**Hand-over after the visit: camera tank for coding workshops**

The customer runs coding workshops for teenagers. They own the machines they lend out and repair them at their own bench between courses. They want a palm-sized tracked tank with a Wi-Fi camera, assembled, which students program and then drive by its own picture. They would take 2,000 a year. It is a cheap product, and cost matters at every step.

What they need:

- It fits a tray pocket 75 mm long, 50 mm wide and 60 mm high, and weighs 55 g at most.
- Their lessons are written for the ESP32-CAM module: 27 x 40.5 mm, two rows of eight pins at 2.54 mm, rows 22.86 mm apart, 5 V and 0.3 A. Its camera hangs on a short ribbon, and its white LED shines straight up. Students plug the module in by hand, with up to 50 N of thumb.
- The lens looks forward from at least 40 mm above the floor. The LED must light the way ahead in a dark tunnel.
- Full throttle gives 0.1 to 0.25 m/s. It turns on the spot, gets on and off 20 degree ramps, and clears 2 mm of mat edge.
- It drives for 20 minutes on a charge. Their rules allow one 3.7 V lithium cell per machine. It charges by USB-C; allow 20 N for pushing the plug in.
- Students will hold a running track. That must not burn or break anything.
- It is used indoors at 10 to 35 °C, among dust and carpet fluff.
- Boards, battery and a complete drive can be exchanged with a small screwdriver, without soldering.

Our shop and its regular suppliers cover sheet metal, casting, machining, plastics and rubber moulding, 3D printing, small metal parts, wood, textiles and circuit boards.

---

**What the tank has to withstand**

- Drive: a track can't pull harder than it grips. At 55 g each side carries 0.27 N. With a grip of 1 and the track's pitch line at 4.2 mm, that is 0.27 x 4.2 = 1.1 mN m at a sprocket.
- Thumb: 50 N down through the module, boards, hull and wheels.
- Held track: the motor stalls, so current and tooth load both need a limit.

**Decisions**

1. **Stack the boards.** The driver board is 48 x 38 mm and the module 40.5 x 27 mm. Laid flat next to each other they fill at least 65 x 48 mm of the 75 x 50 mm pocket. The module would also lie 12.6 mm lower, which puts the lens on its short ribbon at 35.5 mm, against the 40 asked. So they stand one above the other, over the hull. The height adds up as hull 17.4, spacers 4.8, board 1.6, sockets and header 11, module 1.4, card slot and tape 1.9, camera holder 14.8: 52.9 mm.

2. **Turn the tank, not the camera.** A pan servo adds mass, height and a part to break. The road wheels span 33 mm and the tracks stand 32.8 mm apart. Scrubbing resists a turn with about 0.54 x 33 / 4 = 4.5 N mm, and the tracks can give 2 x 0.27 x 16.4 = 8.9 N mm, both at a grip of 1. So it should turn on the spot.

3. **Small coreless motors with our own gearing.** Ready-made geared motors weigh about 10 g each. With an estimated 37 g for the rest, that breaks the 55 g limit. Two coreless motors, 7 x 16.6 mm, weigh 5.7 g together. They lie lengthwise, side by side, and take 14.2 mm of the hull's 20.1 mm inside width.

4. **A worm, then two spur stages.** Spur gears of 9 into 20 alone would need six stages a side for this speed. A single-start worm on a 20-tooth wheel needs only two more: 20 x (20/9)² = 98.8 to 1. It also turns the drive from lengthwise to crosswise.
   - Running at 0.2 A: (0.2 - 0.1) x 0.75 mN m/A x 98.8 x 0.4 = 3.0 mN m, against 1.1 needed.
   - Stalled: 3.7 V / 4.78 ohm = 0.77 A, which gives 12 mN m at 25 per cent efficiency from rest.
   - Half shaft, 1.5 mm: 5 N of track pull x 4 mm / 0.33 mm³ = 60 MPa, low for stainless steel.

5. **Three guards for a held track.** A series resistor limits the stall current. A resettable fuse for each motor holds 0.2 A, trips from 0.42 A and should open a stall within seconds. One that holds 0.35 A trips only from 0.75 A. On a low cell the motor would then stall at 3.0 V / 4.08 ohm = 0.74 A, just under that, and its winding could go on taking 0.74² x 2.1 ohm = 1.15 W. The track's lugs should jump the sprocket at about 9 mN m, before the stall torque is reached. That last figure is an estimate.

6. **The drive is one closed cartridge.** Bearings moulded into the hull would save a piece, but the drive could not then be exchanged complete. Instead a nylon gearbox, parted at the height of the half shafts, holds both motors and all the gears. Every shaft is laid in from above. Two screws hold it in the hull, and it lifts out between the spacers. Each worm runs between thrust faces with 0.05 mm of float each way. The rotor's end play is 0.2 mm, so the motor takes no thrust.

7. **Running gear from few different pieces.** One acetal wheel serves as idler and road wheel, ten in all, on ten 1.8 mm headed steel pins pressed into the ABS hull. The rubber track is fitted with 2.1 per cent of stretch, so there is no tensioner. The belly lies 3.6 mm up, and the moulding stub under it 2.7 mm. The tail curves up round the half shafts and clears the floor to 25 degrees of pitch.

8. **Cell under the driver board.** A 300 mAh pouch, 20 mm wide, is taped there between two spacer rails 20.6 mm apart. The module draws 5 V x 0.3 A, or 1.7 W through a converter at about 90 per cent. Both motors take about 1.2 W in ordinary driving. 1.11 Wh / 2.9 W = 23 minutes.

9. **Module in sockets, camera in a channel, light by mirror.** Two socket strips let the module pull out by hand. A printed holder, taped on the card slot, keeps the camera upright with its lens at 48.1 mm. An arm carries a hood over the LED, where metallised film at 45 degrees turns the light forward.

10. **Leads that allow repair.** The motor leads leave at the front, make a slack loop in the nose and run back through two forks on the gearbox cover. Motor and cell plugs enter at the board's rear edge, so they go in and out with the board screwed down.

**Making 2,000 a year**

- Hull: ABS, moulded with a slide each side for ledges, bosses and pin holes; walls 1.2 mm.
- Wheels, sprockets, worms, gears and both gearbox halves: moulded. Module 0.3 teeth come finished from the mould. Gears have straight teeth and a sunk web for the gate's stub.
- Tracks: natural rubber, pressed as closed loops.
- Wheel pins and half shafts: cold headed, then knurled where they are pressed in. The two gear axles are turned with shoulders.
- Spacers and camera holder: printed, the spacers in PLA, the holder in polycarbonate. They follow the bought cell and module, so a change there needs no new mould.
- Reflector and tape pads: die cut.
- Driver board: two-layer FR4 with USB-C port, charger, converter and two motor bridges. Its chips, resistors and fuses aren't drawn yet.
- Bought: motors, cell, module with camera, sockets, plugs, switch, button, inductor, screws.

**Assembly**

1. Press the worms on the motors, and an output gear and a sprocket on each half shaft.
2. Lay motors, half shafts, rear axle and front axle into the gearbox base. Grease, and close the cover with three screws.
3. Drop the gearbox into the hull and fix it with two screws.
4. Set the spacers on their pegs and screw them from below, while the wheels are still off.
5. Pin the wheels and stretch the tracks on.
6. Tape the cell under the driver board, screw the board down and plug in the leads.
7. Fit camera and holder to the module, and push it into its sockets.

To exchange a drive, pull the module and plugs, take off the driver board and tracks, undo two screws and lift the gearbox out.

**Check against the brief**

- Size: met, for 75 x 50 x 60 mm. 66 mm long, 41 mm wide with the wheels at the end of their float, 52.9 mm high.
- Mass: met by estimate, 46 g against 55.
- Lens height: met, 48.1 mm against 40. Light ahead: to be tested.
- Speed: met by calculation. 0.21 m/s unloaded on a full cell, and 0.13 at 3.0 V with the 0.16 A that each motor takes in ordinary driving. With fuses left at 2.6 ohm by earlier trips, that last figure falls to 0.11.
- Turning on the spot: expected from the sum above, but drive and scrubbing share the same grip. To be tested.
- Ramps: the tail clears 25 degrees; grip and balance to be tested.
- Floor clearance: met, 2.7 mm under the stub against 2.
- Running time: 23 minutes at 2.9 W, to be tested. With both motors held at 0.2 A it falls to about 21.
- 50 N thumb: the driver board sees 240 N mm / 15.4 mm³ = 16 MPa, and a wheel pin 6.3 N x 3.5 mm / 0.57 mm³ = 38 MPa if all eight road wheels share. The hull's ledges average 25 N x 3.7 mm / 6 mm³ = 15 MPa, but see more beside the rear posts. Each of these carries 18.5 N. On 8 mm of ledge that is 18.5 x 3.7 / 1.6 = 43 MPa, about the yield of ABS, so the ledge must be thicker there. To be tested there.
- 20 N at the USB port: 5 N on each of four posts, about 1 MPa, is no problem. The solder joints are to be tested.
- Held track: to be tested, on a full and on a low cell. At 3.0 V a motor stalls at 3.0 / 4.78 = 0.63 A. In a room at 10 °C its fuse needs about a tenth more than its rated 0.42 A, so it trips from 0.46 A. After earlier trips a fuse can stay at up to 2.6 ohm. The stall is then 3.0 / 6.08 = 0.49 A, only just enough, and the winding takes 0.49² x 2.1 ohm = 0.5 W until the fuse opens. A winding 55 K warmer lowers that current to 0.46 A, and jumping lugs may hold a motor at 0.4 A, so the driver board needs a cut-off besides the fuse. At 35 °C the fuse still holds about 0.18 A, against the 0.16 A of ordinary driving. Whether it also holds that in the module's warmth is to be tested. At stall the last gear's teeth take 12 mN m / 3 mm = 4 N, about half their yield; the shock of a sudden stop is to be tested.
- One 3.7 V cell, USB-C and the module's pin pattern: met.
- Repair without soldering: met for boards, cell and drive. But the cell is taped to the driver board, and the camera holder to the module. The pouch needs a pull tab, so that nobody prises at it.
- Temperature: to be tested. The module gives off up to 1.5 W right under the camera holder. Its two faces, 22 cm² at about 10 W/m²K, would need some 70 K to shed that, which makes 35 + 70 = 105 °C in the warmest room. PLA softens near 55 °C, and ABS would soften too. So the holder is printed in plain polycarbonate, which softens near 140 °C, and the tape under its foot is an acrylic one that stands 120 °C for good. The heat on the card slot is still to be measured. So is that at the cell and the PLA spacers; near 55 °C the spacers must be polycarbonate too.
- Dust: the gearbox is closed but not sealed, and the wheels run on open pins. To be tested.
- Cost: not costed. Every piece needs a price before release.

**Trade-offs I accept**

- The track is moulded in its running outline. Its cured bends travel round as humps of an estimated 0.7 mm, with 0.9 mm free under the spacer screws. If they brush, a round-ring mould is the way out.
- A straight-toothed wheel on a worm touches over a small area, so the grease matters. The worm slides at about 5 m/s: its wear stays open until a long run, with a brass worm in reserve.
- A spacer or a wheel can be exchanged only after pressed pins are drawn.

I won't release the tank until the fuses and the camera holder have passed their tests: the fuses for the sake of whoever holds a track, the holder so that the camera stays upright in a warm room.

design.py (build123d, millimetres) builds the pieces and their assembly, and ends with product, the parts list, where each made piece names the folder of its shop programs. Its other words: bodies: what moves as one, the first standing still; joins: how the copies of a body hold; joints: a tree, each at 0 in the pose drawn; holds_by: the pair that keeps a setting, or hand, or load; flexible: thin and springy; couples: gears, screws, belts and cables; rolls: how it runs on the floor; cables: drawn only; order: each copy with the way it comes from, and how far; show: about six seconds of the product at work; along: threaded on before the wire is fixed; in_place: wound, tied or threaded where it sits; yearly: how many are made in a year; spec: the ratings, loads, sizes and flows of such a product; drives: what moves each axis; tools: tool points with their payload. Part 1 of 2:

FILE: design.py
"""Mini ESP32 camera tank: toy hull with two worm drives, driver board, plug-in camera board and upright camera."""

import functools
from math import acos, asin, atan2, cos, degrees, pi, radians, sin, tan

from build123d import *


# The nose points to -y. Hull, gearbox and track have their origin on the floor, under the middle of the tracks.
SIDES = (-1, 1)  # left, right
DRAFT = 1
RIB_DRAFT = 0.6
CORNER_R = 0.3  # inside corners of the wheels
LEAN = tan(radians(DRAFT))
UP = (Align.CENTER, Align.CENTER, Align.MIN)
DOWN = (Align.CENTER, Align.CENTER, Align.MAX)

# Tapping screws: thread, length, head diameter, head height
LEDGE_SCREW = (1.7, 4.5, 3.2, 1.4)
BOARD_SCREW = (1.7, 6, 3.2, 1.4)
CASE_SCREW = (1.4, 6, 2.7, 1.15)
PILOT, CLEAR = 1.3, 1.9
CASE_PILOT, CASE_CLEAR = 1.1, 1.6
CASE_BOSS_R, TIP_ROOM = 1.5, 0.5

# Running gear
TRACK_X, TRACK_W = 16.4, 7
BAND, TREAD_DEPTH, TREAD_W, RIBS_PER_LUG, SMOOTH_W = 1.1, 0.2, 0.5, 3, 1.8
LUGS, LUG_H, LUG_W, LUG_ROOT, LUG_TIP = 40, 0.9, 1.8, 1.3, 0.8
WEB, WEB_FLANK = 0.8, 0.1  # between its lugs the band is thinned from inside, so that it bends freely
PITCH_LINE = BAND - WEB / 2  # the middle of the webs, over the rims
# The band is drawn as moulded, this far inside the rims of sprocket and idler. Fitted, it is stretched by 2.1 % and pulls with 0.7 N
# at 70 Shore A; its lugs jump the sprocket at about 9 mN m, which spares the gears
TRACK_SHORT = 0.5
WHEEL_R, WHEEL_IN, WHEEL_OUT = 4.4, 13, 20.2
WHEEL_BORE, HUB_R, HUB_OUT, WHEEL_WALL = 2, 1.9, 19.1, 1
GROOVE_W = LUG_W + 0.4
IDLER = (-25, 8.4)
ROAD_Z = BAND + WHEEL_R
ROAD_Y, ROAD_PITCH, ROAD_COUNT = 1, 11, 4
ROAD = [(ROAD_Y + (k - (ROAD_COUNT - 1) / 2) * ROAD_PITCH, ROAD_Z) for k in range(ROAD_COUNT)]
WHEELS = [IDLER, *ROAD]
DRIVE_Y, DRIVE_Z = 25, 9.5
SPROCKET_R, SPROCKET_TEETH = 3.5, 8
SPROCKET_CAP = 1.2  # over the shaft's end; it lies 0.3 under the rim, and takes the gate's stub
PIN_D, PIN_DEPTH, PIN_EDGE, PIN_HEAD_D, PIN_HEAD_H = 1.8, 4.2, 0.2, 3.2, 0.7
END_FLOAT, SHAFT_FLOAT, WHEEL_FLOAT, RUNNING = 0.2, 0.15, 0.4, 0.12
PRESS, WORM_PRESS = 0.02, 0.01  # shaft over hole; the knurls, whose ridges add 0.1 to 0.2 and bite into the plastic, are drawn smooth
GRIP = 0.02

# Hull
HULL_HALF, HULL_WALL, FLOOR_T = 11.4, 1.2, 1.1
BELLY_Z, HULL_TOP = 3.6, 17.4
FLOOR_Z = BELLY_Z + FLOOR_T
NOSE, NOSE_TOP, CHIN_Y = (-31.5, 9.3), (-30.3, 11.7), -23.5
NOSE_FACET = (1.2, 0.25)  # width and depth of the facets at the nose's top corners
TAIL_Y, TAIL_TOP, TAIL_SLOPE = 34.5, 14.2, 35  # the belly curves up round the half shafts, and clears the floor to 25 degrees of pitch
LEDGE_HALF, LEDGE_T, LEDGE_FRONT = 14, 1.1, -21
LEDGE_REAR = 8.6  # under the rear posts
BOSS_X, IDLER_BOSS_R, ROAD_BOSS_R = 12.9, 1.9, 1.7
PIN_BOSS_X, PIN_BOSS_R = 7.7, 1.8  # the wheel bosses go on inside the hull
STUB_Y, STUB_D, STUB_H, STUB_CROWN = -18, 3, 0.9, 0.25

# Gear train, module 0.3: worm, 20 teeth, then 9 into 20 twice
MODULE, PRESSURE_ANGLE = 0.3, 20
WHEEL_TEETH, PINION_TEETH = 20, 9
PINION_SHIFT, WHEEL_SHIFT, PINION_TIP_R, DEDENDUM = 0.4, -0.1, 1.73, 1.35
THINNING, WORM_THINNING = 0.04, 0.06  # with the centres, 0.11 of backlash on the worm; the wheel's play on its axle takes 0.04 of it
CENTRES, WORM_CENTRES, FIRST_SLOPE = 4.4, 4.48, 15
LAST_SLOPE = degrees(asin(WORM_CENTRES / CENTRES - sin(radians(FIRST_SLOPE))))
STAGE = WHEEL_TEETH / PINION_TEETH
RATIO = WHEEL_TEETH * STAGE**2
AXLE_B = (DRIVE_Y - CENTRES * cos(radians(LAST_SLOPE)), DRIVE_Z + CENTRES * sin(radians(LAST_SLOPE)))
AXLE_A = (AXLE_B[0] - CENTRES * cos(radians(FIRST_SLOPE)), DRIVE_Z + WORM_CENTRES)
AXLE_D, AXLE_L, AXLE_BODY_D, AXLE_EDGE = 1, 19.6, 1.8, 0.1
GEAR_BORE = AXLE_D + RUNNING
WORM_FACE, SPUR_FACE, OUTPUT_FACE = 1.4, 1.3, 2.2
SPUR_X, GEAR_END_X = 4.7, 8.6  # 0.4 lies between the faces of wheels that overlap, and their floats add up to 0.3
THRUST_R, THRUST_H = 1, 0.2  # the ring on a pinion's end that runs on the wall
WELL_R, WELL_DEPTH = (1.3, 2.1), 0.35  # the sunk web of each wheel, which takes the gate's stub
WORM_R, WORM_Y, WORM_L, LEAD = 1.4, 14.25, 4.85, pi * MODULE
WORM_HUB_D, WORM_HUB_L, PIVOT_D, PIVOT_L = 1.9, 0.5, 1.2, 1.3
WORM_FLOAT = 0.05  # each way; less than the rotor's end play, so the gearbox takes the thrust
SHAFT_D, SHAFT_IN, SHAFT_OUT, COLLAR_D, COLLAR_T = 1.5, 1.9, 18.7, 2.2, 0.5
SHAFT_SEAT_D = SHAFT_D + RUNNING
SHAFT_EDGE = 0.15

# Coreless motor 7 x 16.6
MOTOR_D, MOTOR_L, MOTOR_SHAFT_D, MOTOR_SHAFT_L, MOTOR_NOSE_D, MOTOR_NOSE_L = 7, 16.6, 1, 5.8, 2.3, 0.4
MOTOR_X, MOTOR_Y, MOTOR_SQUEEZE = 3.6, 12.7, 0.04
MOTOR_REAR = MOTOR_Y - MOTOR_L
MOTOR_KT, IDLE_A, LOADED_A = 0.00075, 0.1, 0.2  # N m an ampere; its current running free, and what its resettable fuse holds for good
VOLTS, WINDING_OHMS, SERIES_OHMS, FUSE_OHMS, SUPPLY_OHMS = 3.7, 2.1, 0.68, 1.3, 0.7  # the last: bridge, leads and cell
LOOP_OHMS = WINDING_OHMS + SERIES_OHMS + FUSE_OHMS + SUPPLY_OHMS
STALL_A = VOLTS / LOOP_OHMS  # 0.8 A: the gear teeth stand at 0.5 of their yield, and the fuse opens within seconds
MOTOR_RPM = (VOLTS - LOADED_A * LOOP_OHMS) / MOTOR_KT * 30 / pi
EFFICIENCY, STARTING_EFFICIENCY = 0.4, 0.25  # greased, with the worm's thrust faces: friction 0.08 running and 0.15 from rest
LEAD_D, LEAD_X = 0.6, 1.4

# Gearbox, parted at the height of the half shafts
CASE_HALF, CASE_WALL, COVER_SIDE, CASE_REAR = 9.9, 1, 0.8, 29.6
CASE_FRONT, CHAMBER_Y = MOTOR_REAR - END_FLOAT - CASE_WALL, MOTOR_Y + END_FLOAT
ROOF_Z, ROOF_END_Y = 18.5, DRIVE_Y + CASE_BOSS_R + 0.6  # the roof's flat underside reaches past the base's middle boss, on which it is screwed down
TOWER_FLAT, LEAD_IN = 1.1, 0.3
CHEEK_R, CHEEK_X, BEARING_NOSE_R, BEARING_NOSE_X = 1.7, 11.9, 1.4, 12.4
SEAT_X, SEAT_T, SEAT_W = 3.4, 1.2, 3.6
SADDLE_W, SADDLE_L = 2.5, 0.9
THRUST_WALL_W, THRUST_WALL_H = 1.6, 0.9  # narrower than the saddle: the compound gear's teeth pass beside it
FRONT_MOUNT_Y, REAR_MOUNT_Y, REAR_MOUNT_Z = -7, 31.3, 13.2
TONGUE_R, BASE_TONGUE_T, COVER_TONGUE_T = 1.6, 1, 1.5
MOUNT_SCREWS = [(0, FRONT_MOUNT_Y, DRIVE_Z + COVER_TONGUE_T), (0, REAR_MOUNT_Y, REAR_MOUNT_Z + COVER_TONGUE_T)]
FORK_L, FORK_H = 2.4, 1.4  # two forks on the cover hold the motor leads
LEAD_FORKS = [(-MOTOR_X, 3.5, DRIVE_Z + MOTOR_D / 2 + CASE_WALL), (-MOTOR_X, 18, ROOF_Z)]
CLAMP_X, CLAMP_Y, CLAMP_W, CLAMP_H, CLAMP_SLIT = 8.5, 2.7, 3.2, 2.4, 0.3
CLAMP_SCREWS = [(s * CLAMP_X, CLAMP_Y) for s in SIDES]
COVER_SCREWS = [*((*at, DRIVE_Z + CLAMP_H) for at in CLAMP_SCREWS), (0, DRIVE_Y, ROOF_Z)]

# Spacers
SPACER_HALF, SPACER_IN, SPACER_T, SPACER_H, SPACER_R = 17.2, 10.3, 2, 4.8, 1.5
LEDGE_BOSS_R, LEDGE_BOSS_H = 1.8, 3.4  # bosses that give the ledge screws two diameters of thread
SPACER_Y, POST, POST_SPAN = -6, 4.2, 25  # a spacer is alike at both ends, so one piece serves both sides
POST_X = SPACER_HALF - POST / 2
LEDGE_SCREW_X, LEDGE_SCREW_SPAN = 13.1, 12
PEG_X, PEG_SPAN, PEG_D, PEG_H, PEG_HOLE, PEG_SLOT = 12.1, 18, 1.5, 1.5, 1.7, 2
POSTS, LEDGE_SCREWS, PEGS = ([(s * x, SPACER_Y + end * span / 2) for s in SIDES for end in SIDES]
                             for x, span in ((POST_X, POST_SPAN), (LEDGE_SCREW_X, LEDGE_SCREW_SPAN), (PEG_X, PEG_SPAN)))

# Driver board and the parts that stand on it
BOARD_W, BOARD_L, BOARD_T, BOARD_R, BOARD_HOLE = 38, 48, 1.6, 2, 2.2
BOARD_Z = HULL_TOP + SPACER_H
BOARD_TOP = BOARD_Z + BOARD_T
PITCH, WAYS, ROW_X, PIN_HOLE = 2.54, 8, 11.43, 1  # ESP32-CAM header standard: 2 x 8 at 2.54, rows 22.86 apart
PIN_YS = [(k - (WAYS - 1) / 2) * PITCH for k in range(WAYS)]
SOCKET_W, SOCKET_H, HEADER_H, HEADER_PIN = 2.5, 8.5, 2.5, 0.64
CONTACT, FORK, FORK_Z, SOCKET_DEPTH = (0.4, 0.6), (1.2, 0.6, 4.6), 1.4, 6.5
USB_W, USB_H, USB_L, USB_MOUTH = 8.94, 3.26, 7.3, (8.34, 2.56, 6.2)  # USB Type-C receptacle standard
USB_AT = (-7.2, 21)
USB_LEGS = [(s * 4.32, y, slot) for s in SIDES for y, slot in ((-3.13, 1.7), (1.05, 1.2))]
USB_PEGS = [(s * 2.89, -2.6) for s in SIDES]
SWITCH_AT, SWITCH_SIZE, SWITCH_TRAVEL = (5.3, 21.2), (8.6, 4.4, 3.7), 2
SWITCH_PINS, SWITCH_LEGS, SWITCH_PIN_HOLE, SWITCH_LEG_HOLE = (-2, 0, 2), (-4.1, 4.1), 0.9, 1.3
BUTTON_AT, BUTTON_SIZE, BUTTON_H, BUTTON_TRAVEL = (15.8, -2), (3.2, 4.2, 1.8), 2.5, 0.2
COIL_AT, COIL_D, COIL_H, COIL_FLANGE, COIL_NOTCH_TURN = (-2.2, -14), 4, 3.5, (1.1, 0.6), 115
PLUG_PITCH, PLUG_HOLE, PLUG_SOCKET_H, PLUG_SOCKET_L, PLUG_SOCKET_BACK = 1.25, 0.5, 3.4, 5.5, 1.05  # 1.25 mm wire-to-board standard
PLUG_X, PLUG_DEPTH, PLUG_L, PLUG_EAR = 15.7, 3, 4.2, 0.5
PLUG_Y = BOARD_L / 2 - PLUG_SOCKET_L + PLUG_SOCKET_BACK  # the sockets' mouths lie in the board's rear edge
CELL_WAYS, MOTOR_WAYS = 2, 4

# Cell and tape
CELL_W, CELL_T, CELL_L, CELL_BOARD_L, CELL_FRONT = 20, 5.5, 27, 4.5, -24
PAD, PAD_T = 7, 0.3
CELL_Z = BOARD_Z - PAD_T - CELL_T / 2

# ESP32-CAM board, antenna end forward
CAM_W, CAM_L, CAM_T, CAM_REAR = 27, 40.5, 1.4, 13.5
CAM_FRONT = CAM_REAR - CAM_L
CAM_Z = BOARD_TOP + SOCKET_H + HEADER_H
CAM_TOP = CAM_Z + CAM_T
RADIO_SIZE, SHIELD_SIZE, ANTENNA_L, AERIAL_X = (18, 25.5, 0.8), (15.8, 17.6, 2.3), 6.8, 6.2
FPC_SIZE, FPC_Y, FPC_WAYS, FPC_PITCH, FPC_SLOT_Z = (16.2, 5, 2.1), -12.5, 24, 0.5, 1.1
CARD_SIZE, CARD_Y = (14.7, 15, 1.6), 3.5
LED_AT, LED_SIZE = (11.7, -17), (3, 3, 0.7)

# Camera, holder and lamp hood
LENS_Z, CAMERA_BACK, CAMERA_W, CAMERA_T = 48.1, -5.5, 8.2, 2.2
RING_D, RING_L, BARREL_D, BARREL_L, IRIS_D, GLASS_D = 8, 2, 6.8, 1.6, 3.1, 2.1
RIBBON_W, RIBBON_END_W, RIBBON_T, RIBBON_R, RIBBON_IN = 5.8, 12.5, 0.15, 1.5, 3
FPC_CONTACT = (0.2, FPC_SIZE[1] - RIBBON_IN, 1.7)
HOLDER_Z = CAM_TOP + CARD_SIZE[2] + PAD_T
HOLDER_W, HOLDER_TOP, HOLDER_CHEEK, HOLDER_LIP, HOLDER_FRONT, HOLDER_R = 11.6, 52.9, 1.5, 0.6, -8, 0.7
HOLDER_FACE = CAMERA_BACK + RIBBON_T + PAD_T
HOLDER_BACK_T, FOOT_REAR, ARM_W = 1.6, 10.8, 2.8
ARM_H = 3
HOOD_X, HOOD_W, HOOD_H, HOOD_WALL, HOOD_FRONT = 12.1, 5.6, 5, 0.9, -19.4
HOOD_BROW, HOOD_SLOPE = 0.8, 45
FOIL_W, FOIL_L, FOIL_T = 3.7, 5.8, 0.1


def face_on(plane, points, rounded=(), radius=CORNER_R):
    """A polygon, with some of its corners rounded."""
    with BuildSketch(plane) as outline:
        Polygon(*points, align=None)
        if rounded:
            fillet([v for v in outline.vertices() if any((Vector(v) - Vector(*at)).length < 0.001 for at in rounded)], radius)
    return outline.sketch


def pad_on(z, x, y):
    """A level rectangle between two values of x and of y."""
    return face_on(Plane.XY.offset(z), [(x[0], y[0]), (x[1], y[0]), (x[1], y[1]), (x[0], y[1])])


def tapered(x, y, z0, z1, draft=DRAFT):
    """A rectangle at z0 that narrows by the draft on its way to z1."""
    less = abs(z1 - z0) * tan(radians(draft))
    with BuildPart() as prism:
        loft([pad_on(z0, x, y), pad_on(z1, (x[0] + less, x[1] - less), (y[0] + less, y[1] - less))], ruled=True)
    return prism.part


def drafted_across(side, half, z0, z1):
    """A side outline, drawn out along x: of the given half width at z0, and narrower by the draft at z1."""
    less = abs(z1 - z0) * LEAN
    with BuildPart() as body:
        extrude(side, amount=half + 1, both=True)
        extrude(face_on(Plane.XZ, [(-half, z0), (half, z0), (half - less, z1), (less - half, z1)]), amount=TAIL_Y + 5, both=True, mode=Mode.INTERSECT)
    return body.part


def turned(profile, rounded=()):
    """An (r, z) outline revolved about z, with some of its corners rounded."""
    with BuildPart() as body:
        revolve(face_on(Plane.XZ, profile, rounded), Axis.Z)
    return body.part


def boss(z0, z1):
    """A screw boss on the z axis, drafted from its root at z0."""
    return turned([(0, z0), (CASE_BOSS_R + (z1 - z0) * tan(radians(RIB_DRAFT)), z0), (CASE_BOSS_R, z1), (0, z1)])


def pilot_hole(z, clamped):
    """A blind pilot with a lead-in, for a gearbox screw whose head bears this far above it."""
    r, depth = CASE_PILOT / 2, CASE_SCREW[1] - clamped + TIP_ROOM
    return turned([(0, z - depth), (r, z - depth), (r, z - 0.2), (r + 0.2, z), (0, z)])


# ---------------------------------------------------------------- hull


def with_heel(points, floor, rear, top, ahead=0):
    """A side outline that goes on from these points along a floor, round the half shafts, up the tail's slope and to the top of a rear wall."""
    radius = DRIVE_Z - floor
    heel = (DRIVE_Y - ahead + radius * tan(radians(TAIL_SLOPE / 2)), floor)
    knee_z = floor + (rear - heel[0]) * tan(radians(TAIL_SLOPE))
    return face_on(Plane.YZ, [*points, heel, (rear - (top - knee_z) * LEAN, knee_z), (rear, top)], [heel], radius)


def hull_outside():
    step_lean = (HULL_TOP - NOSE_TOP[1]) * LEAN
    side = [(LEDGE_REAR + 1, TAIL_TOP), (LEDGE_REAR, HULL_TOP), (LEDGE_FRONT, HULL_TOP), (LEDGE_FRONT - step_lean, NOSE_TOP[1]), NOSE_TOP, NOSE, (CHIN_Y, BELLY_Z)]
    foot = BELLY_Z - STUB_H
    with BuildPart() as body:
        extrude(with_heel(side, BELLY_Z, TAIL_Y, TAIL_TOP), amount=HULL_HALF, both=True)
        with Locations((0, STUB_Y)):  # stub of the sprue
            add(turned([(0, foot), (STUB_D / 2 - 0.6, foot), (STUB_D / 2, foot + STUB_CROWN), (STUB_D / 2, BELLY_Z), (0, BELLY_Z)]))
    return body.part


def hull_room(half):
    front = NOSE_TOP[0] + 1
    side = [(front, HULL_TOP), (front, NOSE_TOP[1]), (front + 0.1, NOSE[1] - 0.2), (CHIN_Y + 0.4, FLOOR_Z)]
    return drafted_across(with_heel(side, FLOOR_Z, TAIL_Y - HULL_WALL, HULL_TOP), half, HULL_TOP, FLOOR_Z)


def inner_bosses():
    """What stands inside the hull: a rounded block round each wheel pin's blind hole, and the gearbox's two bosses"""
    r = PIN_BOSS_R
    with BuildPart() as bosses:
        with BuildSketch(Plane.YZ):
            for y, z in WHEELS:
                with Locations((y, z)):
                    Circle(r)
                    Polygon((r, 0), (-r, 0), (-r - z * LEAN, -z), (r + z * LEAN, -z), align=None)
        extrude(amount=HULL_HALF, both=True)
        add(hull_room(PIN_BOSS_X + (HULL_TOP - ROAD_Z - r) * LEAN), mode=Mode.SUBTRACT)
        add(tapered((-0.4, 0.4), (REAR_MOUNT_Y, TAIL_Y), BELLY_Z, REAR_MOUNT_Z - 0.5, RIB_DRAFT))  # ties the rear boss to the tail
        for y, top in ((FRONT_MOUNT_Y, DRIVE_Z - BASE_TONGUE_T), (REAR_MOUNT_Y, REAR_MOUNT_Z)):
            with Locations((0, y)):
                add(boss(BELLY_Z, top))
        add(hull_room(HULL_HALF - HULL_WALL), mode=Mode.INTERSECT)
    return bosses.part


def pin_hole():
    """Blind, with its mouth on z = 0: the pin stops on its floor."""
    r = (PIN_D - PRESS) / 2
    return turned([(0, -PIN_DEPTH), (r - PIN_EDGE, -PIN_DEPTH), (r, PIN_EDGE - PIN_DEPTH), (r, -0.3), (r + 0.15, 0), (0, 0)])


@functools.cache
def make_hull():
    slot_r, (facet_w, facet_d) = CHEEK_R + RUNNING, NOSE_FACET
    with BuildPart() as hull:
        add(hull_outside())
        for s in SIDES:  # facets at the nose's top corners
            crease = Vector(s * HULL_HALF, *NOSE)
            top = [Vector(s * (HULL_HALF - facet_w), *NOSE_TOP), Vector(s * HULL_HALF, NOSE_TOP[0] + facet_d, NOSE_TOP[1])]
            extrude(Face(Wire.make_polygon([crease, *top])), amount=1, dir=(0, -1, 0), mode=Mode.SUBTRACT)
        extrude(pad_on(HULL_TOP, (-LEDGE_HALF, LEDGE_HALF), (LEDGE_FRONT, LEDGE_REAR)), amount=LEDGE_T, dir=(0, 0, -1))
        with BuildSketch(Plane.YZ):  # wheel bosses
            with Locations(IDLER):
                Circle(IDLER_BOSS_R)
            with Locations(*ROAD):
                Circle(ROAD_BOSS_R)
        extrude(amount=BOSS_X, both=True)
        add(hull_room(HULL_HALF - HULL_WALL), mode=Mode.SUBTRACT)
        add(inner_bosses())
        with Locations(*[outward(s, BOSS_X, *at) for s in SIDES for at in WHEELS]):
            add(pin_hole(), mode=Mode.SUBTRACT)
        with BuildSketch(Plane.YZ):  # slots for the gearbox's bearing cheeks
            with Locations((DRIVE_Y, DRIVE_Z)):
                Circle(slot_r)
                Polygon((-slot_r, 0), (slot_r, 0), (slot_r + 6 * LEAN, 6), (-slot_r - 6 * LEAN, 6), align=None)
        extrude(amount=HULL_HALF, both=True, mode=Mode.SUBTRACT)
        with BuildSketch(Plane.XY.offset(HULL_TOP)):  # notches for the spacers' screws
            with Locations(*[(x + (CLEAR / 2 if x > 0 else -CLEAR / 2), y) for x, y in LEDGE_SCREWS]):
                SlotCenterToCenter(CLEAR, CLEAR)
        extrude(amount=-LEDGE_T, mode=Mode.SUBTRACT)
        with Locations(*[(*at, HULL_TOP) for at in PEGS]):  # pegs that locate the spacers
            add(turned([(0, 0), (PEG_D / 2, 0), (PEG_D / 2 - 0.02, PEG_H - LEAD_IN), (PEG_D / 2 - LEAD_IN, PEG_H), (0, PEG_H)]))
        with Locations((0, FRONT_MOUNT_Y)):
            add(pilot_hole(DRIVE_Z - BASE_TONGUE_T, BASE_TONGUE_T + COVER_TONGUE_T), mode=Mode.SUBTRACT)
        with Locations((0, REAR_MOUNT_Y)):
            add(pilot_hole(REAR_MOUNT_Z, COVER_TONGUE_T), mode=Mode.SUBTRACT)
    return hull.part


# ---------------------------------------------------------------- running gear


def outward(side, x, y, z, turn=0):
    """A place on one side of the hull, with its z axis pointing away from the hull and its x axis turned up from +y."""
    return Plane((side * x, y, z), x_dir=(0, cos(radians(turn)), sin(radians(turn))), z_dir=(side, 0, 0)).location


def track_line(offset):
    """The unstretched loop round sprocket, idler and end road wheels, this far outside its pitch line, from the top of the sprocket."""
    rims = [(Vector(DRIVE_Y, DRIVE_Z), SPROCKET_R - TRACK_SHORT), (Vector(*IDLER), WHEEL_R - TRACK_SHORT), (Vector(*ROAD[0]), WHEEL_R), (Vector(*ROAD[-1]), WHEEL_R)]
    pairs = list(zip(rims, rims[1:] + rims[:1]))
    normals = [atan2((b - a).Y, (b - a).X) - acos((ra - rb) / (b - a).length) for (a, ra), (b, rb) in pairs]
    on = lambda centre, r, angle: centre + Vector(cos(angle), sin(angle)) * (r + PITCH_LINE + offset)
    edges = []
    for (a, b), start, end in zip(pairs, normals, normals[1:] + normals[:1]):
        edges.append(Edge.make_line(on(*a, start), on(*b, start)))
        edges.append(Edge.make_three_point_arc(on(*b, start), on(*b, start + (end - start) % (2 * pi) / 2), on(*b, end)))
    return edges


def track_stations(count):
    """Evenly spaced places on the pitch line, with x pointing out of the loop; the first lies mid-way round the sprocket."""
    edges = track_line(0)
    length, stations = sum(e.length for e in edges), []
    for k in range(count):
        run = (k * length / count - edges[-1].length / 2) % length
        for edge in edges:
            if run <= edge.length:
                break
            run -= edge.length
        way = edge.tangent_at(run / edge.length)
        stations.append(Location(edge.position_at(run / edge.length), degrees(atan2(way.Y, way.X)) - 90))
    return stations


def make_track():
    """Cross bars with a lug each, joined by thin webs."""
    # It is moulded in its running outline, not as a round ring; the webs let those bends flatten to 0.7, with 0.9 free under the ledge screws
    outer, inner, bar = WEB / 2, -PITCH_LINE, LUG_ROOT / 2
    with BuildPart() as track:
        with BuildSketch(Plane.YZ):
            add(Face(Wire(track_line(outer))))
            add(Face(Wire(track_line(-outer))), mode=Mode.SUBTRACT)
            with Locations(*track_stations(LUGS)):
                Polygon((-0.1, bar + WEB_FLANK), (inner, bar), (inner, -bar), (-0.1, -bar - WEB_FLANK), align=None)
        extrude(amount=TRACK_W / 2, both=True)
        with BuildSketch(Plane.YZ.offset(SMOOTH_W / 2), Plane.YZ.offset(-TRACK_W / 2)):  # grooves that leave two rows of ribs
            with Locations(*track_stations(RIBS_PER_LUG * LUGS)):
                Polygon((outer - TREAD_DEPTH, 0), (outer + TREAD_DEPTH, -TREAD_W), (outer + TREAD_DEPTH, TREAD_W), align=None)
        extrude(amount=(TRACK_W - SMOOTH_W) / 2, mode=Mode.SUBTRACT)
        with BuildSketch(Plane.YZ):  # lugs that drive and guide
            with Locations(*track_stations(LUGS)):
                Polygon((inner, bar), (inner - LUG_H, LUG_TIP / 2), (inner - LUG_H, -LUG_TIP / 2), (inner, -bar), align=None)
        extrude(amount=LUG_W / 2, both=True)
    return track.part


def make_wheel():
    """Idler and road wheel: two dished discs on a hub, with the track's lugs between them. The origin lies under the lugs."""
    inner, outer, hub_end, gap = WHEEL_IN - TRACK_X, WHEEL_OUT - TRACK_X, HUB_OUT - TRACK_X, GROOVE_W / 2
    bore, dish, web = WHEEL_BORE / 2, WHEEL_R - WHEEL_WALL, GROOVE_W / 2 + WHEEL_WALL
    with BuildPart() as wheel:
        add(turned([(bore + 0.15, inner), (HUB_R, inner), (HUB_R + 0.1, -web), (dish - 0.1, -web), (dish, inner + 0.2), (WHEEL_R, inner + 0.2),
                    (WHEEL_R, -gap - 0.2), (WHEEL_R - 0.3, -gap), (HUB_R + 0.1, -gap + 0.05), (HUB_R + 0.1, gap - 0.05), (WHEEL_R - 0.3, gap), (WHEEL_R, gap + 0.2),
                    (WHEEL_R, outer - 0.3), (WHEEL_R - 0.4, outer), (dish, outer), (dish - 0.1, web), (HUB_R + 0.1, web), (HUB_R, hub_end),
                    (bore + 0.15, hub_end), (bore, hub_end - 0.15), (bore, inner + 0.15)],
                   rounded=[*((r, s * web) for r in (HUB_R + 0.1, dish - 0.1) for s in SIDES), *((HUB_R + 0.1, s * (gap - 0.05)) for s in SIDES)]))
    return wheel.part


def pin_profile():
    r, head = PIN_D / 2, HUB_OUT - WHEEL_IN + WHEEL_FLOAT
    top = head + PIN_HEAD_H
    return [(0, -PIN_DEPTH), (r - PIN_EDGE - PRESS / 2, -PIN_DEPTH), (r, PIN_EDGE + PRESS / 2 - PIN_DEPTH), (r, head),
            (PIN_HEAD_D / 2, head), (PIN_HEAD_D / 2, top - 0.3), (PIN_HEAD_D / 2 - 0.4, top), (0, top)]


def make_wheel_pin():
    """One diameter from head to tip. The knurled end, below z = 0, is pressed into the hull until it bottoms."""
    with BuildPart() as pin:
        revolve(face_on(Plane.XZ, pin_profile()), Axis.Z)
    return pin.part


def make_sprocket():
    """A drum with pockets for the track's lugs, open toward the hull. The origin lies under the lugs."""
    inner, outer, shoulder = WHEEL_IN - TRACK_X, WHEEL_OUT - TRACK_X, GROOVE_W / 2
    hub, bore, floor = BEARING_NOSE_X + SHAFT_FLOAT - TRACK_X, (SHAFT_D - PRESS) / 2, SHAFT_OUT - TRACK_X
    root, less = SPROCKET_R - LUG_H - 0.15, (shoulder - inner) * tan(radians(RIB_DRAFT))
    pocket = lambda more: [(root - more, -LUG_TIP / 2 - 0.1 - more), (SPROCKET_R + 0.1, -LUG_ROOT / 2 - 0.25 - more),
                           (SPROCKET_R + 0.1, LUG_ROOT / 2 + 0.25 + more), (root - more, LUG_TIP / 2 + 0.1 + more)]
    with BuildPart(mode=Mode.PRIVATE) as one_pocket:
        loft([face_on(Plane.XY.offset(shoulder), pocket(0)), face_on(Plane.XY.offset(inner), pocket(less))], ruled=True)
    dish, web, cap = SPROCKET_R - WHEEL_WALL, shoulder + WHEEL_WALL + 0.3, floor + SPROCKET_CAP
    with BuildPart() as sprocket:
        add(turned([(bore + 0.2, hub), (HUB_R, hub), (HUB_R, inner), (SPROCKET_R - less, inner), (SPROCKET_R, shoulder), (SPROCKET_R, outer - 0.3),
                    (SPROCKET_R - 0.3, outer), (dish + 0.1, outer), (dish - 0.1, web), (1.4, web), (1.2, cap), (0, cap), (0, floor), (bore, floor), (bore, hub + 0.3)],
                   rounded=[(dish - 0.1, web), (1.4, web)]))
        with PolarLocations(0, SPROCKET_TEETH):
            add(one_pocket.part, mode=Mode.SUBTRACT)
    return sprocket.part


def half_shaft_profile():
    r, length, collar = SHAFT_D / 2, SHAFT_OUT - SHAFT_IN, GEAR_END_X - SHAFT_IN
    return [(0, 0), (r - SHAFT_EDGE, 0), (r, SHAFT_EDGE), (r, collar), (COLLAR_D / 2, collar), (COLLAR_D / 2, collar + COLLAR_T), (r, collar + COLLAR_T),
            (r, length - SHAFT_EDGE), (r - SHAFT_EDGE, length), (0, length)]


def make_half_shaft():
    """Knurled under the output gear, which stops on the collar, and under the sprocket, which bottoms on the end."""
    with BuildPart() as shaft:
        revolve(face_on(Plane.XZ, half_shaft_profile()), Axis.Z)
    return shaft.part


# ---------------------------------------------------------------- gears


def gear_face(teeth, shift, z, turn=0, tip=None):
    """An involute outline at height z, with a tooth on the x axis before it is turned."""
    pitch_r, alpha = MODULE * teeth / 2, radians(PRESSURE_ANGLE)
    base, root, tip = pitch_r * cos(alpha), pitch_r + (shift - DEDENDUM) * MODULE, tip or pitch_r + (shift + 1) * MODULE
    involute = lambda angle: tan(angle) - angle
    thick = MODULE * (pi / 2 + 2 * shift * tan(alpha)) - THINNING
    half = lambda r: thick / 2 / pitch_r + involute(alpha) - involute(acos(min(base / r, 1)))
    at = lambda r, angle: (r * cos(angle), r * sin(angle))
    with BuildSketch(Plane.XY.offset(z)) as outline:
        with BuildLine():
            for k in range(teeth):
                middle, step = radians(turn) + 2 * pi * k / teeth, 2 * pi / teeth
                for way in SIDES:
                    Line(at(root, middle + way * half(base)), at(base, middle + way * half(base)))
                    ThreePointArc(*[at(r, middle + way * half(r)) for r in (base, base + 0.4 * (tip - base), tip)])
                ThreePointArc(at(tip, middle - half(tip)), at(tip, middle), at(tip, middle + half(tip)))
                ThreePointArc(at(root, middle + half(base)), at(root, middle + step / 2), at(root, middle + step - half(base)))
        make_face()
    return outline.sketch


def bore_through(d, z0, z1):
    """A bore on the z axis with a lead-in at each end."""
    r = d / 2
    return turned([(0, z0), (r + 0.1, z0), (r, z0 + 0.15), (r, z1 - 0.15), (r + 0.1, z1), (0, z1)])


def gate_well(z):
    """The sunk web in a wheel's inner face, which lies at z."""
    hub, rim = WELL_R
    return turned([(hub - 0.05, z), (rim + 0.05, z), (rim - 0.05, z + WELL_DEPTH), (hub + 0.05, z + WELL_DEPTH)])


def pinion(z0, z1):
    """Nine teeth from z0 to z1, and beyond them the thrust ring."""
    with BuildPart() as teeth:
        extrude(gear_face(PINION_TEETH, PINION_SHIFT, z0, tip=PINION_TIP_R), amount=z1 - z0)
        with Locations((0, 0, z1)):
            Cone(THRUST_R, THRUST_R - 0.05, THRUST_H, align=UP)
    return teeth.part


def make_worm_wheel():
    """Wheel and pinion in one, both straight so that they draw from one mould; the worm bears 0.4 off the wheel's middle. The origin lies over the worm."""
    end = GEAR_END_X - MOTOR_X
    with BuildPart() as gear:
        extrude(gear_face(WHEEL_TEETH, 0, -WORM_FACE / 2), amount=WORM_FACE)
        add(pinion(WORM_FACE / 2, end))
        add(bore_through(GEAR_BORE, -WORM_FACE / 2, end + THRUST_H), mode=Mode.SUBTRACT)
        add(gate_well(-WORM_FACE / 2), mode=Mode.SUBTRACT)
    return gear.part


def make_compound_gear():
    end = GEAR_END_X - SPUR_X
    with BuildPart() as gear:
        extrude(gear_face(WHEEL_TEETH, WHEEL_SHIFT, 0, 180 / WHEEL_TEETH), amount=SPUR_FACE)
        add(pinion(SPUR_FACE, end))
        add(bore_through(GEAR_BORE, 0, end + THRUST_H), mode=Mode.SUBTRACT)
        add(gate_well(0), mode=Mode.SUBTRACT)
    return gear.part


def make_output_gear():
    with BuildPart() as gear:
        extrude(gear_face(WHEEL_TEETH, WHEEL_SHIFT, 0, 180 / WHEEL_TEETH), amount=OUTPUT_FACE)
        add(bore_through(SHAFT_D - PRESS, 0, OUTPUT_FACE), mode=Mode.SUBTRACT)
        add(gate_well(0), mode=Mode.SUBTRACT)
    return gear.part


def make_worm():
    """Single start, right hand; the groove crosses the x axis at z = 0. The hub's face and the pivot's end take the thrust; the motor shaft bottoms in the bore."""
    root, tip, over = WORM_R - 1.25 * MODULE, WORM_R + MODULE, WORM_R + MODULE + 0.05
    half = lambda r: LEAD / 4 + WORM_THINNING / 2 + (r - WORM_R) * tan(radians(PRESSURE_ANGLE))
    hub, pivot, end = WORM_HUB_D / 2, PIVOT_D / 2, WORM_L + PIVOT_L
    bore, floor = (MOTOR_SHAFT_D - WORM_PRESS) / 2, MOTOR_Y + MOTOR_SHAFT_L - WORM_Y
    with BuildPart(mode=Mode.PRIVATE) as one_turn:
        with BuildLine() as path:
            Helix(LEAD, LEAD, WORM_R)
        sweep(face_on(Plane.XZ, [(root, -half(root)), (over, -half(over)), (over, half(over)), (root, half(root))]), path.line, is_frenet=True)
    with BuildPart() as worm:
        with Locations((0, 0, WORM_HUB_L)):
            Cylinder(tip, WORM_L - WORM_HUB_L, align=UP, rotation=(0, 0, 90))
        for k in range(-1, int(WORM_L / LEAD) + 2):
            with Locations((0, 0, k * LEAD)):
                add(one_turn.part, mode=Mode.SUBTRACT)
        add(turned([(0, 0), (hub - 0.05, 0), (hub, 0.05), (hub, WORM_HUB_L), (pivot, WORM_HUB_L), (pivot, end - 0.2), (pivot - 0.2, end), (0, end)]))
        add(turned([(0, 0), (bore + 0.1, 0), (bore, 0.15), (bore, floor), (0, floor)]), mode=Mode.SUBTRACT)
    return worm.part


def shouldered_axle(shoulder):
    """Its middle lies on z = 0. The shoulders keep its two gears apart, and with them between the gearbox's walls it can't slide out."""
    r, body, end = AXLE_D / 2, AXLE_BODY_D / 2, AXLE_L / 2
    half = [(body, shoulder), (r, shoulder), (r, end - AXLE_EDGE), (r - AXLE_EDGE, end), (0, end)]
    with BuildPart() as axle:
        revolve(face_on(Plane.XZ, [*((r, -z) for r, z in reversed(half)), *half]), Axis.Z)
    return axle.part


def make_worm_wheel_axle():
    return shouldered_axle(MOTOR_X - WORM_FACE / 2)


def make_gear_axle():
    return shouldered_axle(SPUR_X)


def make_motor_can():
    """Its front face lies on z = 0, the shaft points to +z."""
    with BuildPart() as can:
        Cylinder(MOTOR_D / 2, MOTOR_L, align=DOWN)
        fillet(can.edges().filter_by(GeomType.CIRCLE), 0.3)
        Cylinder(MOTOR_NOSE_D / 2, MOTOR_NOSE_L, align=UP)
        with PolarLocations(2.4, 2):  # unused face holes
            Hole(0.6, 0.8)
        with Locations((0, 0, MOTOR_NOSE_L)):
            Hole(MOTOR_SHAFT_D / 2 + 0.02, MOTOR_L - 1.5)
    return can.part


def make_motor_shaft():
    with BuildPart() as shaft:
        with Locations((0, 0, MOTOR_SHAFT_L)):
            Cylinder(MOTOR_SHAFT_D / 2, MOTOR_SHAFT_L + MOTOR_L - 2, align=DOWN)
        chamfer(shaft.edges().group_by(Axis.Z)[-1], 0.1)
    return shaft.part


# ---------------------------------------------------------------- gearbox


def barrels(radius, front, rear, way):
    """The lower (-1) or upper (1) halves of two drums round the motors, with drafted ends."""
    with BuildPart() as drums:
        with BuildSketch(Plane.XZ.offset(-rear)):
            with Locations(*[(s * MOTOR_X, DRIVE_Z) for s in SIDES]):
                Circle(radius)
        extrude(amount=rear - front)
        add(tapered((-CASE_HALF, CASE_HALF), (front, rear), DRIVE_Z, DRIVE_Z + way * (radius + 1)), mode=Mode.INTERSECT)
    return drums.part


def motor_room(way):
    """Cradles for the cans, with the openings for their noses and leads. Each can floats lengthwise until it is clamped, so its worm sets its place."""
    front = MOTOR_REAR - END_FLOAT
    with BuildPart() as room:
        add(barrels((MOTOR_D - MOTOR_SQUEEZE) / 2, front, CHAMBER_Y, way))
        add(tapered((-MOTOR_X, MOTOR_X), (front, CHAMBER_Y), DRIVE_Z, DRIVE_Z + way * 1.5))  # blunts the ridge between the cans
        with BuildSketch(Plane.XZ.offset(-CHAMBER_Y)):
            with Locations(*[(s * MOTOR_X, DRIVE_Z) for s in SIDES]):
                Circle(MOTOR_NOSE_D / 2 + 0.1)
        extrude(amount=CASE_WALL + 0.2 if way > 0 else MOTOR_NOSE_L + 0.1, both=True)
        with BuildSketch(Plane.XZ.offset(-front)):
            with Locations(*[(s * MOTOR_X, DRIVE_Z) for s in SIDES]):
                SlotCenterToCenter(2 * LEAD_X, 2 * LEAD_D)
        extrude(amount=CASE_WALL + 0.2, both=True)
    return room.part


def tower_outline():
    """The side walls of the base step up to the two gear axles."""
    (ay, az), (by, bz) = AXLE_A, AXLE_B
    return [(ay - TOWER_FLAT - 1, DRIVE_Z), (by + TOWER_FLAT + 0.1, DRIVE_Z), (by + TOWER_FLAT - 0.1, bz), (by - TOWER_FLAT, bz), (ay + TOWER_FLAT, az), (ay - TOWER_FLAT, az)]


def tongue(y, z, thickness):
    """An ear at one end, by which the gearbox is screwed into the hull."""
    root = CASE_FRONT + CASE_WALL / 2 if y < 0 else CASE_REAR - CASE_WALL / 2
    with BuildPart() as ear:
        with BuildSketch(Plane.XY.offset(z)):
            with Locations((0, y)):
                RectangleRounded(2 * TONGUE_R, 2 * TONGUE_R, 0.6)
            with Locations((0, (y + root) / 2)):
                Rectangle(2 * TONGUE_R, abs(y - root))
        extrude(amount=thickness)
    return ear.part


def clamp_lugs(z):
    """The lugs beside the motors, whose screws draw the cradles shut."""
    with BuildPart() as lugs:
        add(tapered((MOTOR_X + 2.2, CASE_HALF), (CLAMP_Y - CLAMP_W / 2, CLAMP_Y + CLAMP_W / 2), DRIVE_Z, z))
        mirror(about=Plane.YZ)
    return lugs.part


def seats():
    """What the half shafts, the axles and the two mounting screws take out of both halves."""
    collar = GEAR_END_X + COLLAR_T + 0.1 - SHAFT_IN
    with BuildPart() as bores:
        with Locations(*[outward(s, SHAFT_IN, DRIVE_Y, DRIVE_Z) for s in SIDES]):
            Cylinder(SHAFT_SEAT_D / 2, BEARING_NOSE_X, align=UP)
            with Locations((0, 0, collar)):
                Cylinder(COLLAR_D / 2 + 0.15, COLLAR_T, align=DOWN)
        with BuildSketch(Plane.YZ):
            with Locations(AXLE_A, AXLE_B):
                Circle(AXLE_D / 2)
        extrude(amount=CASE_HALF + 1, both=True)
        with Locations(*MOUNT_SCREWS):
            Cylinder(CASE_CLEAR / 2, BASE_TONGUE_T + COVER_TONGUE_T, align=DOWN)
    return bores.part


def half_round(radius, reach, way):
    """The lower (-1) or upper (1) half of a sleeve round the half shafts."""
    with BuildPart() as noses:
        with Locations(outward(1, 0, DRIVE_Y, DRIVE_Z)):
            Cylinder(radius, 2 * reach)
        split(bisect_by=Plane.XY.offset(DRIVE_Z), keep=Keep.TOP if way > 0 else Keep.BOTTOM)
    return noses.part


def base_body(wall):
    """The tub under the gears, stepped over the hull's last wheel bosses, or with a wall the room in it."""
    front, floor, top = CHAMBER_Y + wall, FLOOR_Z + wall, ROAD_Z + PIN_BOSS_R + 0.2 + wall
    side = with_heel([(front, DRIVE_Z), (front + (DRIVE_Z - floor) * LEAN, floor)], floor, CASE_REAR - wall, DRIVE_Z, ahead=0.15)
    step_in, step_rear = PIN_BOSS_X - 0.2 - wall, ROAD[-1][0] + PIN_BOSS_R + 0.3 + wall
    with BuildPart() as body:
        add(drafted_across(side, CASE_HALF - wall, DRIVE_Z, floor))
        add([tapered(sorted((s * step_in, s * HULL_HALF)), (0, step_rear), top, BELLY_Z, -DRAFT) for s in SIDES], mode=Mode.SUBTRACT)
    return body.part


def base_outside():
    with BuildPart() as body:
        add(base_body(0))
        add(barrels(MOTOR_D / 2 + CASE_WALL, CASE_FRONT, CHAMBER_Y + CASE_WALL / 2, -1))
        add(half_round(CHEEK_R, CHEEK_X, -1))
        add(half_round(BEARING_NOSE_R, BEARING_NOSE_X, -1))
        add(tongue(FRONT_MOUNT_Y, DRIVE_Z, -BASE_TONGUE_T))
        add(clamp_lugs(FLOOR_Z))
    return body.part


def worm_bearing():
    """Under one worm, on x = 0: a pad for its hub, a saddle for its pivot, and a wall with a lead-in for the pivot's end."""
    floor, pad, wall = FLOOR_Z + CASE_WALL / 2, WORM_Y - WORM_FLOAT, WORM_Y + WORM_L + PIVOT_L + WORM_FLOAT
    top, less = DRIVE_Z + THRUST_WALL_H, (DRIVE_Z - floor) * tan(radians(RIB_DRAFT))
    hub_pad = [(CHAMBER_Y + 0.6, floor), (pad + less, floor), (pad, DRIVE_Z - 0.15), (pad - 0.15, DRIVE_Z), (CHAMBER_Y + 0.6, DRIVE_Z)]
    saddle = [(wall - SADDLE_L - less, floor), (wall + less, floor), (wall, DRIVE_Z), (wall - SADDLE_L, DRIVE_Z)]
    thrust_wall = [(wall, floor), (wall + CASE_WALL + less, floor), (wall + CASE_WALL, top), (wall + LEAD_IN, top), (wall, top - LEAD_IN)]
    with BuildPart() as bearing:
        for side, width in ((hub_pad, SADDLE_W), (saddle, SADDLE_W), (thrust_wall, THRUST_WALL_W)):
            add(drafted_across(face_on(Plane.YZ, side), width / 2, floor, top))
    return bearing.part


@functools.cache
def make_gearbox_base():
    inner, floor, less = CASE_HALF - CASE_WALL, FLOOR_Z + CASE_WALL, (AXLE_A[1] - DRIVE_Z) * tan(radians(RIB_DRAFT))
    wall = [(inner, DRIVE_Z), (CASE_HALF, DRIVE_Z), (CASE_HALF - less, AXLE_A[1]), (inner + less, AXLE_A[1])]
    with BuildPart(mode=Mode.PRIVATE) as towers:
        extrude(face_on(Plane.XZ, wall), amount=CASE_REAR, both=True)
        extrude(face_on(Plane.YZ, tower_outline()), amount=CASE_HALF, both=True, mode=Mode.INTERSECT)
        for y, z in (AXLE_A, AXLE_B):  # lead-in for the gears' thrust rings
            extrude(face_on(Plane.XZ.offset(-y), [(inner, z - LEAD_IN), (inner + LEAD_IN, z), (inner, z)]), amount=TOWER_FLAT, both=True, mode=Mode.SUBTRACT)
        mirror(about=Plane.YZ)
    with BuildPart() as base:
        add(base_outside())
        add(base_body(CASE_WALL), mode=Mode.SUBTRACT)
        add(motor_room(-1), mode=Mode.SUBTRACT)
        add(towers.part)
        with Locations((0, FRONT_MOUNT_Y)):  # the front screw bears on the base, and leaves the cover free to close on the motors
            add(boss(DRIVE_Z, DRIVE_Z + COVER_TONGUE_T))
        with Locations(*[(s * MOTOR_X, 0) for s in SIDES]):
            add(worm_bearing())
        with Locations(*[along_motor(s, CHAMBER_Y) for s in SIDES]):  # the way of the motor shaft, and the pivot's bearing
            Cylinder((PIVOT_D + RUNNING) / 2, WORM_Y + WORM_L + PIVOT_L + WORM_FLOAT - CHAMBER_Y, align=UP, mode=Mode.SUBTRACT)
        with Locations(*[(s * SEAT_X, DRIVE_Y) for s in SIDES]):  # inner bearings of the half shafts
            add(tapered((-SEAT_T / 2, SEAT_T / 2), (-SEAT_W / 2, SEAT_W / 2), floor - 0.2, DRIVE_Z, RIB_DRAFT))
        with Locations((0, DRIVE_Y)):
            add(boss(floor - 0.2, ROOF_Z - CASE_WALL))
            add(pilot_hole(ROOF_Z - CASE_WALL, CASE_WALL), mode=Mode.SUBTRACT)
        with Locations(*CLAMP_SCREWS):
            add(pilot_hole(DRIVE_Z, CLAMP_H), mode=Mode.SUBTRACT)
        add(seats(), mode=Mode.SUBTRACT)
    return base.part


def cover_body(wall, side_wall):
    """The roof over the gears, or with walls the room under it."""
    front, rear, high = CHAMBER_Y + wall, CASE_REAR - wall, ROOF_Z - wall
    knee = ROOF_Z - (CASE_REAR - ROOF_END_Y) - 0.4 * wall
    side = [(front, DRIVE_Z), (rear, DRIVE_Z), (rear - (knee - DRIVE_Z) * LEAN, knee), (ROOF_END_Y - 0.4 * wall, high),
            (CHAMBER_Y + 1.4 + 0.4 * wall, high), (front + (high - DRIVE_Z) * LEAN, ROOF_Z - 1.2 - 0.4 * wall)]
    return drafted_across(face_on(Plane.YZ, side), CASE_HALF - side_wall, DRIVE_Z, high)


def cover_outside():
    with BuildPart() as body:
        add(cover_body(0, 0))
        add(barrels(MOTOR_D / 2 + CASE_WALL, CASE_FRONT, CHAMBER_Y + CASE_WALL / 2, 1))
        add(half_round(BEARING_NOSE_R, BEARING_NOSE_X, 1))
        add(tapered((-CHEEK_X, CHEEK_X), (DRIVE_Y - CHEEK_R, DRIVE_Y + CHEEK_R), DRIVE_Z, TAIL_TOP))  # cheeks that close the hull's slots
        add(tongue(REAR_MOUNT_Y, REAR_MOUNT_Z, COVER_TONGUE_T))
        add(clamp_lugs(DRIVE_Z + CLAMP_H))
        with Locations(*COVER_SCREWS[:2]):  # room for the heads
            Cone(CASE_SCREW[2] / 2 + 0.05, CASE_SCREW[2] / 2 + 0.1, CLAMP_H, align=UP, mode=Mode.SUBTRACT)
        with Locations(*LEAD_FORKS):  # the leads are pressed in, two on two
            add([tapered(sorted((s * LEAD_D, s * (LEAD_D + 0.9))), (-FORK_L / 2, FORK_L / 2), -0.4, FORK_H, RIB_DRAFT) for s in SIDES])
    return body.part


@functools.cache
def make_gearbox_cover():
    with BuildPart() as cover:
        add(cover_outside())
        add(cover_body(CASE_WALL, COVER_SIDE), mode=Mode.SUBTRACT)
        add(motor_room(1), mode=Mode.SUBTRACT)
        extrude(pad_on(DRIVE_Z, (-CASE_HALF, CASE_HALF), (CASE_FRONT, CHAMBER_Y)), amount=CLAMP_SLIT, dir=(0, 0, 1), mode=Mode.SUBTRACT)  # the slit of the motor clamp
        extrude(face_on(Plane.YZ, tower_outline()), amount=CASE_HALF, both=True, mode=Mode.SUBTRACT)
        with Locations(*[(s * SEAT_X, DRIVE_Y) for s in SIDES]):  # caps of the inner bearings
            add(tapered((-SEAT_T / 2, SEAT_T / 2), (-SEAT_W / 2, SEAT_W / 2), ROOF_Z - CASE_WALL + 0.2, DRIVE_Z, RIB_DRAFT))
        with Locations(*COVER_SCREWS):
            Hole(CASE_CLEAR / 2, CLAMP_H)
        add(seats(), mode=Mode.SUBTRACT)
    return cover.part

def tapping_screw(d, length, head_d, head_h):
    """Pan head with a cross recess; the head bears on z = 0."""
    with BuildPart() as screw:
        Cylinder(head_d / 2, head_h, align=UP)
        fillet(screw.edges().group_by(Axis.Z)[-1], 0.55 * head_h)
        add(turned([(0, -length), (0.1 * d, -length), (d / 2, 0.8 * d - length), (d / 2, 0), (0, 0)]))
        for plane in (Plane.XZ, Plane.YZ):
            extrude(face_on(plane, [(-d / 2, head_h), (-0.15 * d, 0.35 * head_h), (0.15 * d, 0.35 * head_h), (d / 2, head_h)]), amount=0.11 * d, both=True, mode=Mode.SUBTRACT)
    return screw.part


def make_gearbox_screw():
    return tapping_screw(*CASE_SCREW)


def make_ledge_screw():
    return tapping_screw(*LEDGE_SCREW)


def make_board_screw():
    return tapping_screw(*BOARD_SCREW)


# ---------------------------------------------------------------- spacers, cell and driver board


def make_spacer():
    """A rail beside the cell, with two posts for the driver board; the gearbox lifts out between the rails. Its underside lies on z = 0."""
    posts, screws = [(POST_X, end * POST_SPAN / 2) for end in SIDES], [(LEDGE_SCREW_X, end * LEDGE_SCREW_SPAN / 2) for end in SIDES]
    half = (POST_SPAN + POST) / 2
    with BuildPart() as spacer:
        with BuildSketch() as rail:
            add(pad_on(0, (SPACER_IN, SPACER_HALF), (-half, half)))
            fillet(rail.vertices().group_by(Axis.X)[-1], SPACER_R)
        extrude(amount=SPACER_T)
        with BuildSketch():
            with Locations(*posts):
                Rectangle(POST, POST)
            add(rail.sketch, mode=Mode.INTERSECT)
        extrude(amount=SPACER_H)
        with Locations(*screws):  # tapered to pass between the sockets' solder cones
            add(turned([(0, 0), (LEDGE_BOSS_R, 0), (LEDGE_BOSS_R, SPACER_T), (LEDGE_BOSS_R - 0.5, LEDGE_BOSS_H), (0, LEDGE_BOSS_H)]))
        with Locations(*posts, *screws):
            Cylinder(PILOT / 2, SPACER_H, align=UP, mode=Mode.SUBTRACT)
        with Locations(*[(*at, SPACER_H) for at in posts]):  # lead-ins for the screws
            Cone(PILOT / 2, PILOT / 2 + LEAD_IN, LEAD_IN, align=DOWN, mode=Mode.SUBTRACT)
        with Locations(*screws):
            Cone(PILOT / 2 + LEAD_IN, PILOT / 2, LEAD_IN, align=UP, mode=Mode.SUBTRACT)
        with BuildSketch():  # a hole and a slot for the hull's pegs
            with Locations((PEG_X, -PEG_SPAN / 2)):
                Circle(PEG_HOLE / 2)
            with Locations((PEG_X, PEG_SPAN / 2)):
                SlotOverall(PEG_SLOT, PEG_HOLE, rotation=90)
        extrude(amount=SPACER_T, mode=Mode.SUBTRACT)
    return spacer.part


def make_cell_pouch():
    """The front end lies on y = 0; the side seams are folded down."""
    body_w, seam = CELL_W - 1.2, 0.4
    with BuildPart() as pouch:
        with BuildSketch(Plane.XZ):
            RectangleRounded(body_w, CELL_T, CELL_T / 2 - 0.15)
        extrude(amount=-CELL_L)
        fillet(pouch.faces().sort_by(Axis.Y)[0].edges(), 1.5)
        for s in SIDES:
            flap = [(body_w / 2 - 0.3, 0.3), (CELL_W / 2 - 0.3, 0.4), (CELL_W / 2, 0), (CELL_W / 2, -1.5), (CELL_W / 2 - 0.3, -2.6), (CELL_W / 2 - 0.3 - seam, -2.5),
                    (CELL_W / 2 - seam, -1.4), (CELL_W / 2 - seam, -0.1), (body_w / 2 - 0.3, -0.1)]
            extrude(face_on(Plane.XZ.offset(-1), [(s * x, z) for x, z in flap]), amount=CELL_L - 1, dir=(0, 1, 0))
    return pouch.part


def make_cell_protection():
    with BuildPart() as board:
        with Locations((0, CELL_L + CELL_BOARD_L / 2, 0)):
            Box(CELL_W - 3, CELL_BOARD_L, 3.6)
        fillet(board.faces().sort_by(Axis.Y)[-1].edges(), 0.5)
    return board.part


def make_tape_pad():
    with BuildPart() as pad:
        with BuildSketch():
            RectangleRounded(PAD, PAD, 0.5)
        extrude(amount=PAD_T)
    return pad.part


def plug_pins(ways):
    return [(k - (ways - 1) / 2) * PLUG_PITCH for k in range(ways)]


def make_driver_board():
    with BuildPart() as board:
        with BuildSketch():
            RectangleRounded(BOARD_W, BOARD_L, BOARD_R)
            holes = [(POSTS, BOARD_HOLE),
                     ([(s * ROW_X, y) for s in SIDES for y in PIN_YS], PIN_HOLE),
                     ([(SWITCH_AT[0] + x, SWITCH_AT[1]) for x in SWITCH_PINS], SWITCH_PIN_HOLE),
                     ([(SWITCH_AT[0] + x, SWITCH_AT[1]) for x in SWITCH_LEGS], SWITCH_LEG_HOLE),
                     ([(USB_AT[0] + x, USB_AT[1] + y) for x, y in USB_PEGS], 0.65),
                     ([(s * PLUG_X + x, PLUG_Y) for s, ways in zip(SIDES, (MOTOR_WAYS, CELL_WAYS)) for x in plug_pins(ways)], PLUG_HOLE)]
            for places, d in holes:
                with Locations(*places):
                    Circle(d / 2, mode=Mode.SUBTRACT)
            for x, y, length in USB_LEGS:
                with Locations((USB_AT[0] + x, USB_AT[1] + y)):
                    SlotOverall(length, 0.6, rotation=90, mode=Mode.SUBTRACT)
        extrude(amount=BOARD_T)
    return board.part


def make_socket_strip():
    with BuildPart() as strip:
        Box(SOCKET_W, WAYS * PITCH, SOCKET_H, align=UP)
        with Locations(*[(0, y, SOCKET_H) for y in PIN_YS]):
            Box(HEADER_PIN - GRIP, HEADER_PIN - GRIP, SOCKET_DEPTH, align=DOWN, mode=Mode.SUBTRACT)
        with BuildSketch(Plane.XY.offset(SOCKET_H)):
            with Locations(*[(0, y) for y in PIN_YS]):
                Rectangle(1.4, 1.4)
        extrude(amount=-0.35, taper=45, mode=Mode.SUBTRACT)
        with Locations(*[(0, y, FORK_Z) for y in PIN_YS]):
            Box(*FORK, align=UP, mode=Mode.SUBTRACT)
            Box(*CONTACT, FORK_Z, align=DOWN, mode=Mode.SUBTRACT)
    return strip.part


def make_socket_tails():
    """The forks that grip the header pins, each with its tail and its cone of solder under the board."""
    with BuildPart() as tails:
        with Locations(*[(0, y, FORK_Z) for y in PIN_YS]):
            Box(*FORK, align=UP)
            Box(*CONTACT, FORK_Z + BOARD_T, align=DOWN)
        with Locations(*[(0, y, SOCKET_H) for y in PIN_YS]):
            Box(HEADER_PIN - GRIP, HEADER_PIN, SOCKET_DEPTH, align=DOWN, mode=Mode.SUBTRACT)
        with Locations(*[(0, y, -BOARD_T) for y in PIN_YS]):
            Cone(0.15, 0.8, 1.4, align=DOWN)
    return tails.part


def make_usb_port():
    """It stands on z = 0 with its mouth toward +y."""
    mouth = Plane((0, USB_L / 2, USB_H / 2), x_dir=(1, 0, 0), z_dir=(0, -1, 0))
    with BuildPart() as port:
        with BuildSketch(mouth):
            RectangleRounded(USB_W, USB_H, 1.3)
        extrude(amount=USB_L)
        with BuildSketch(mouth):
            RectangleRounded(*USB_MOUTH[:2], 1.1)
        extrude(amount=USB_MOUTH[2], mode=Mode.SUBTRACT)
        with Locations(*[(s * 2.8, -USB_L / 2, USB_H) for s in SIDES]):  # notches where the shell's tabs are folded over the insulator
            Box(1.4, 1.6, 0.6, mode=Mode.SUBTRACT)
        for x, y, length in USB_LEGS:
            with Locations((x, y, 0.3)):
                Box(0.3, length - 0.7, 2.6)
    return port.part


def make_usb_insert():
    """The port's black insulator: tongue and back."""
    with BuildPart() as insert:
        with Locations((0, USB_L / 2 - USB_MOUTH[2], USB_H / 2)):
            Box(6.7, 4.5, 0.7, align=(Align.CENTER, Align.MIN, Align.CENTER))
        with BuildSketch(Plane((0, -USB_L / 2, USB_H / 2 - 0.1), x_dir=(1, 0, 0), z_dir=(0, -1, 0))):
            RectangleRounded(USB_W - 0.4, USB_H - 0.3, 0.8)
        extrude(amount=0.3)
    return insert.part
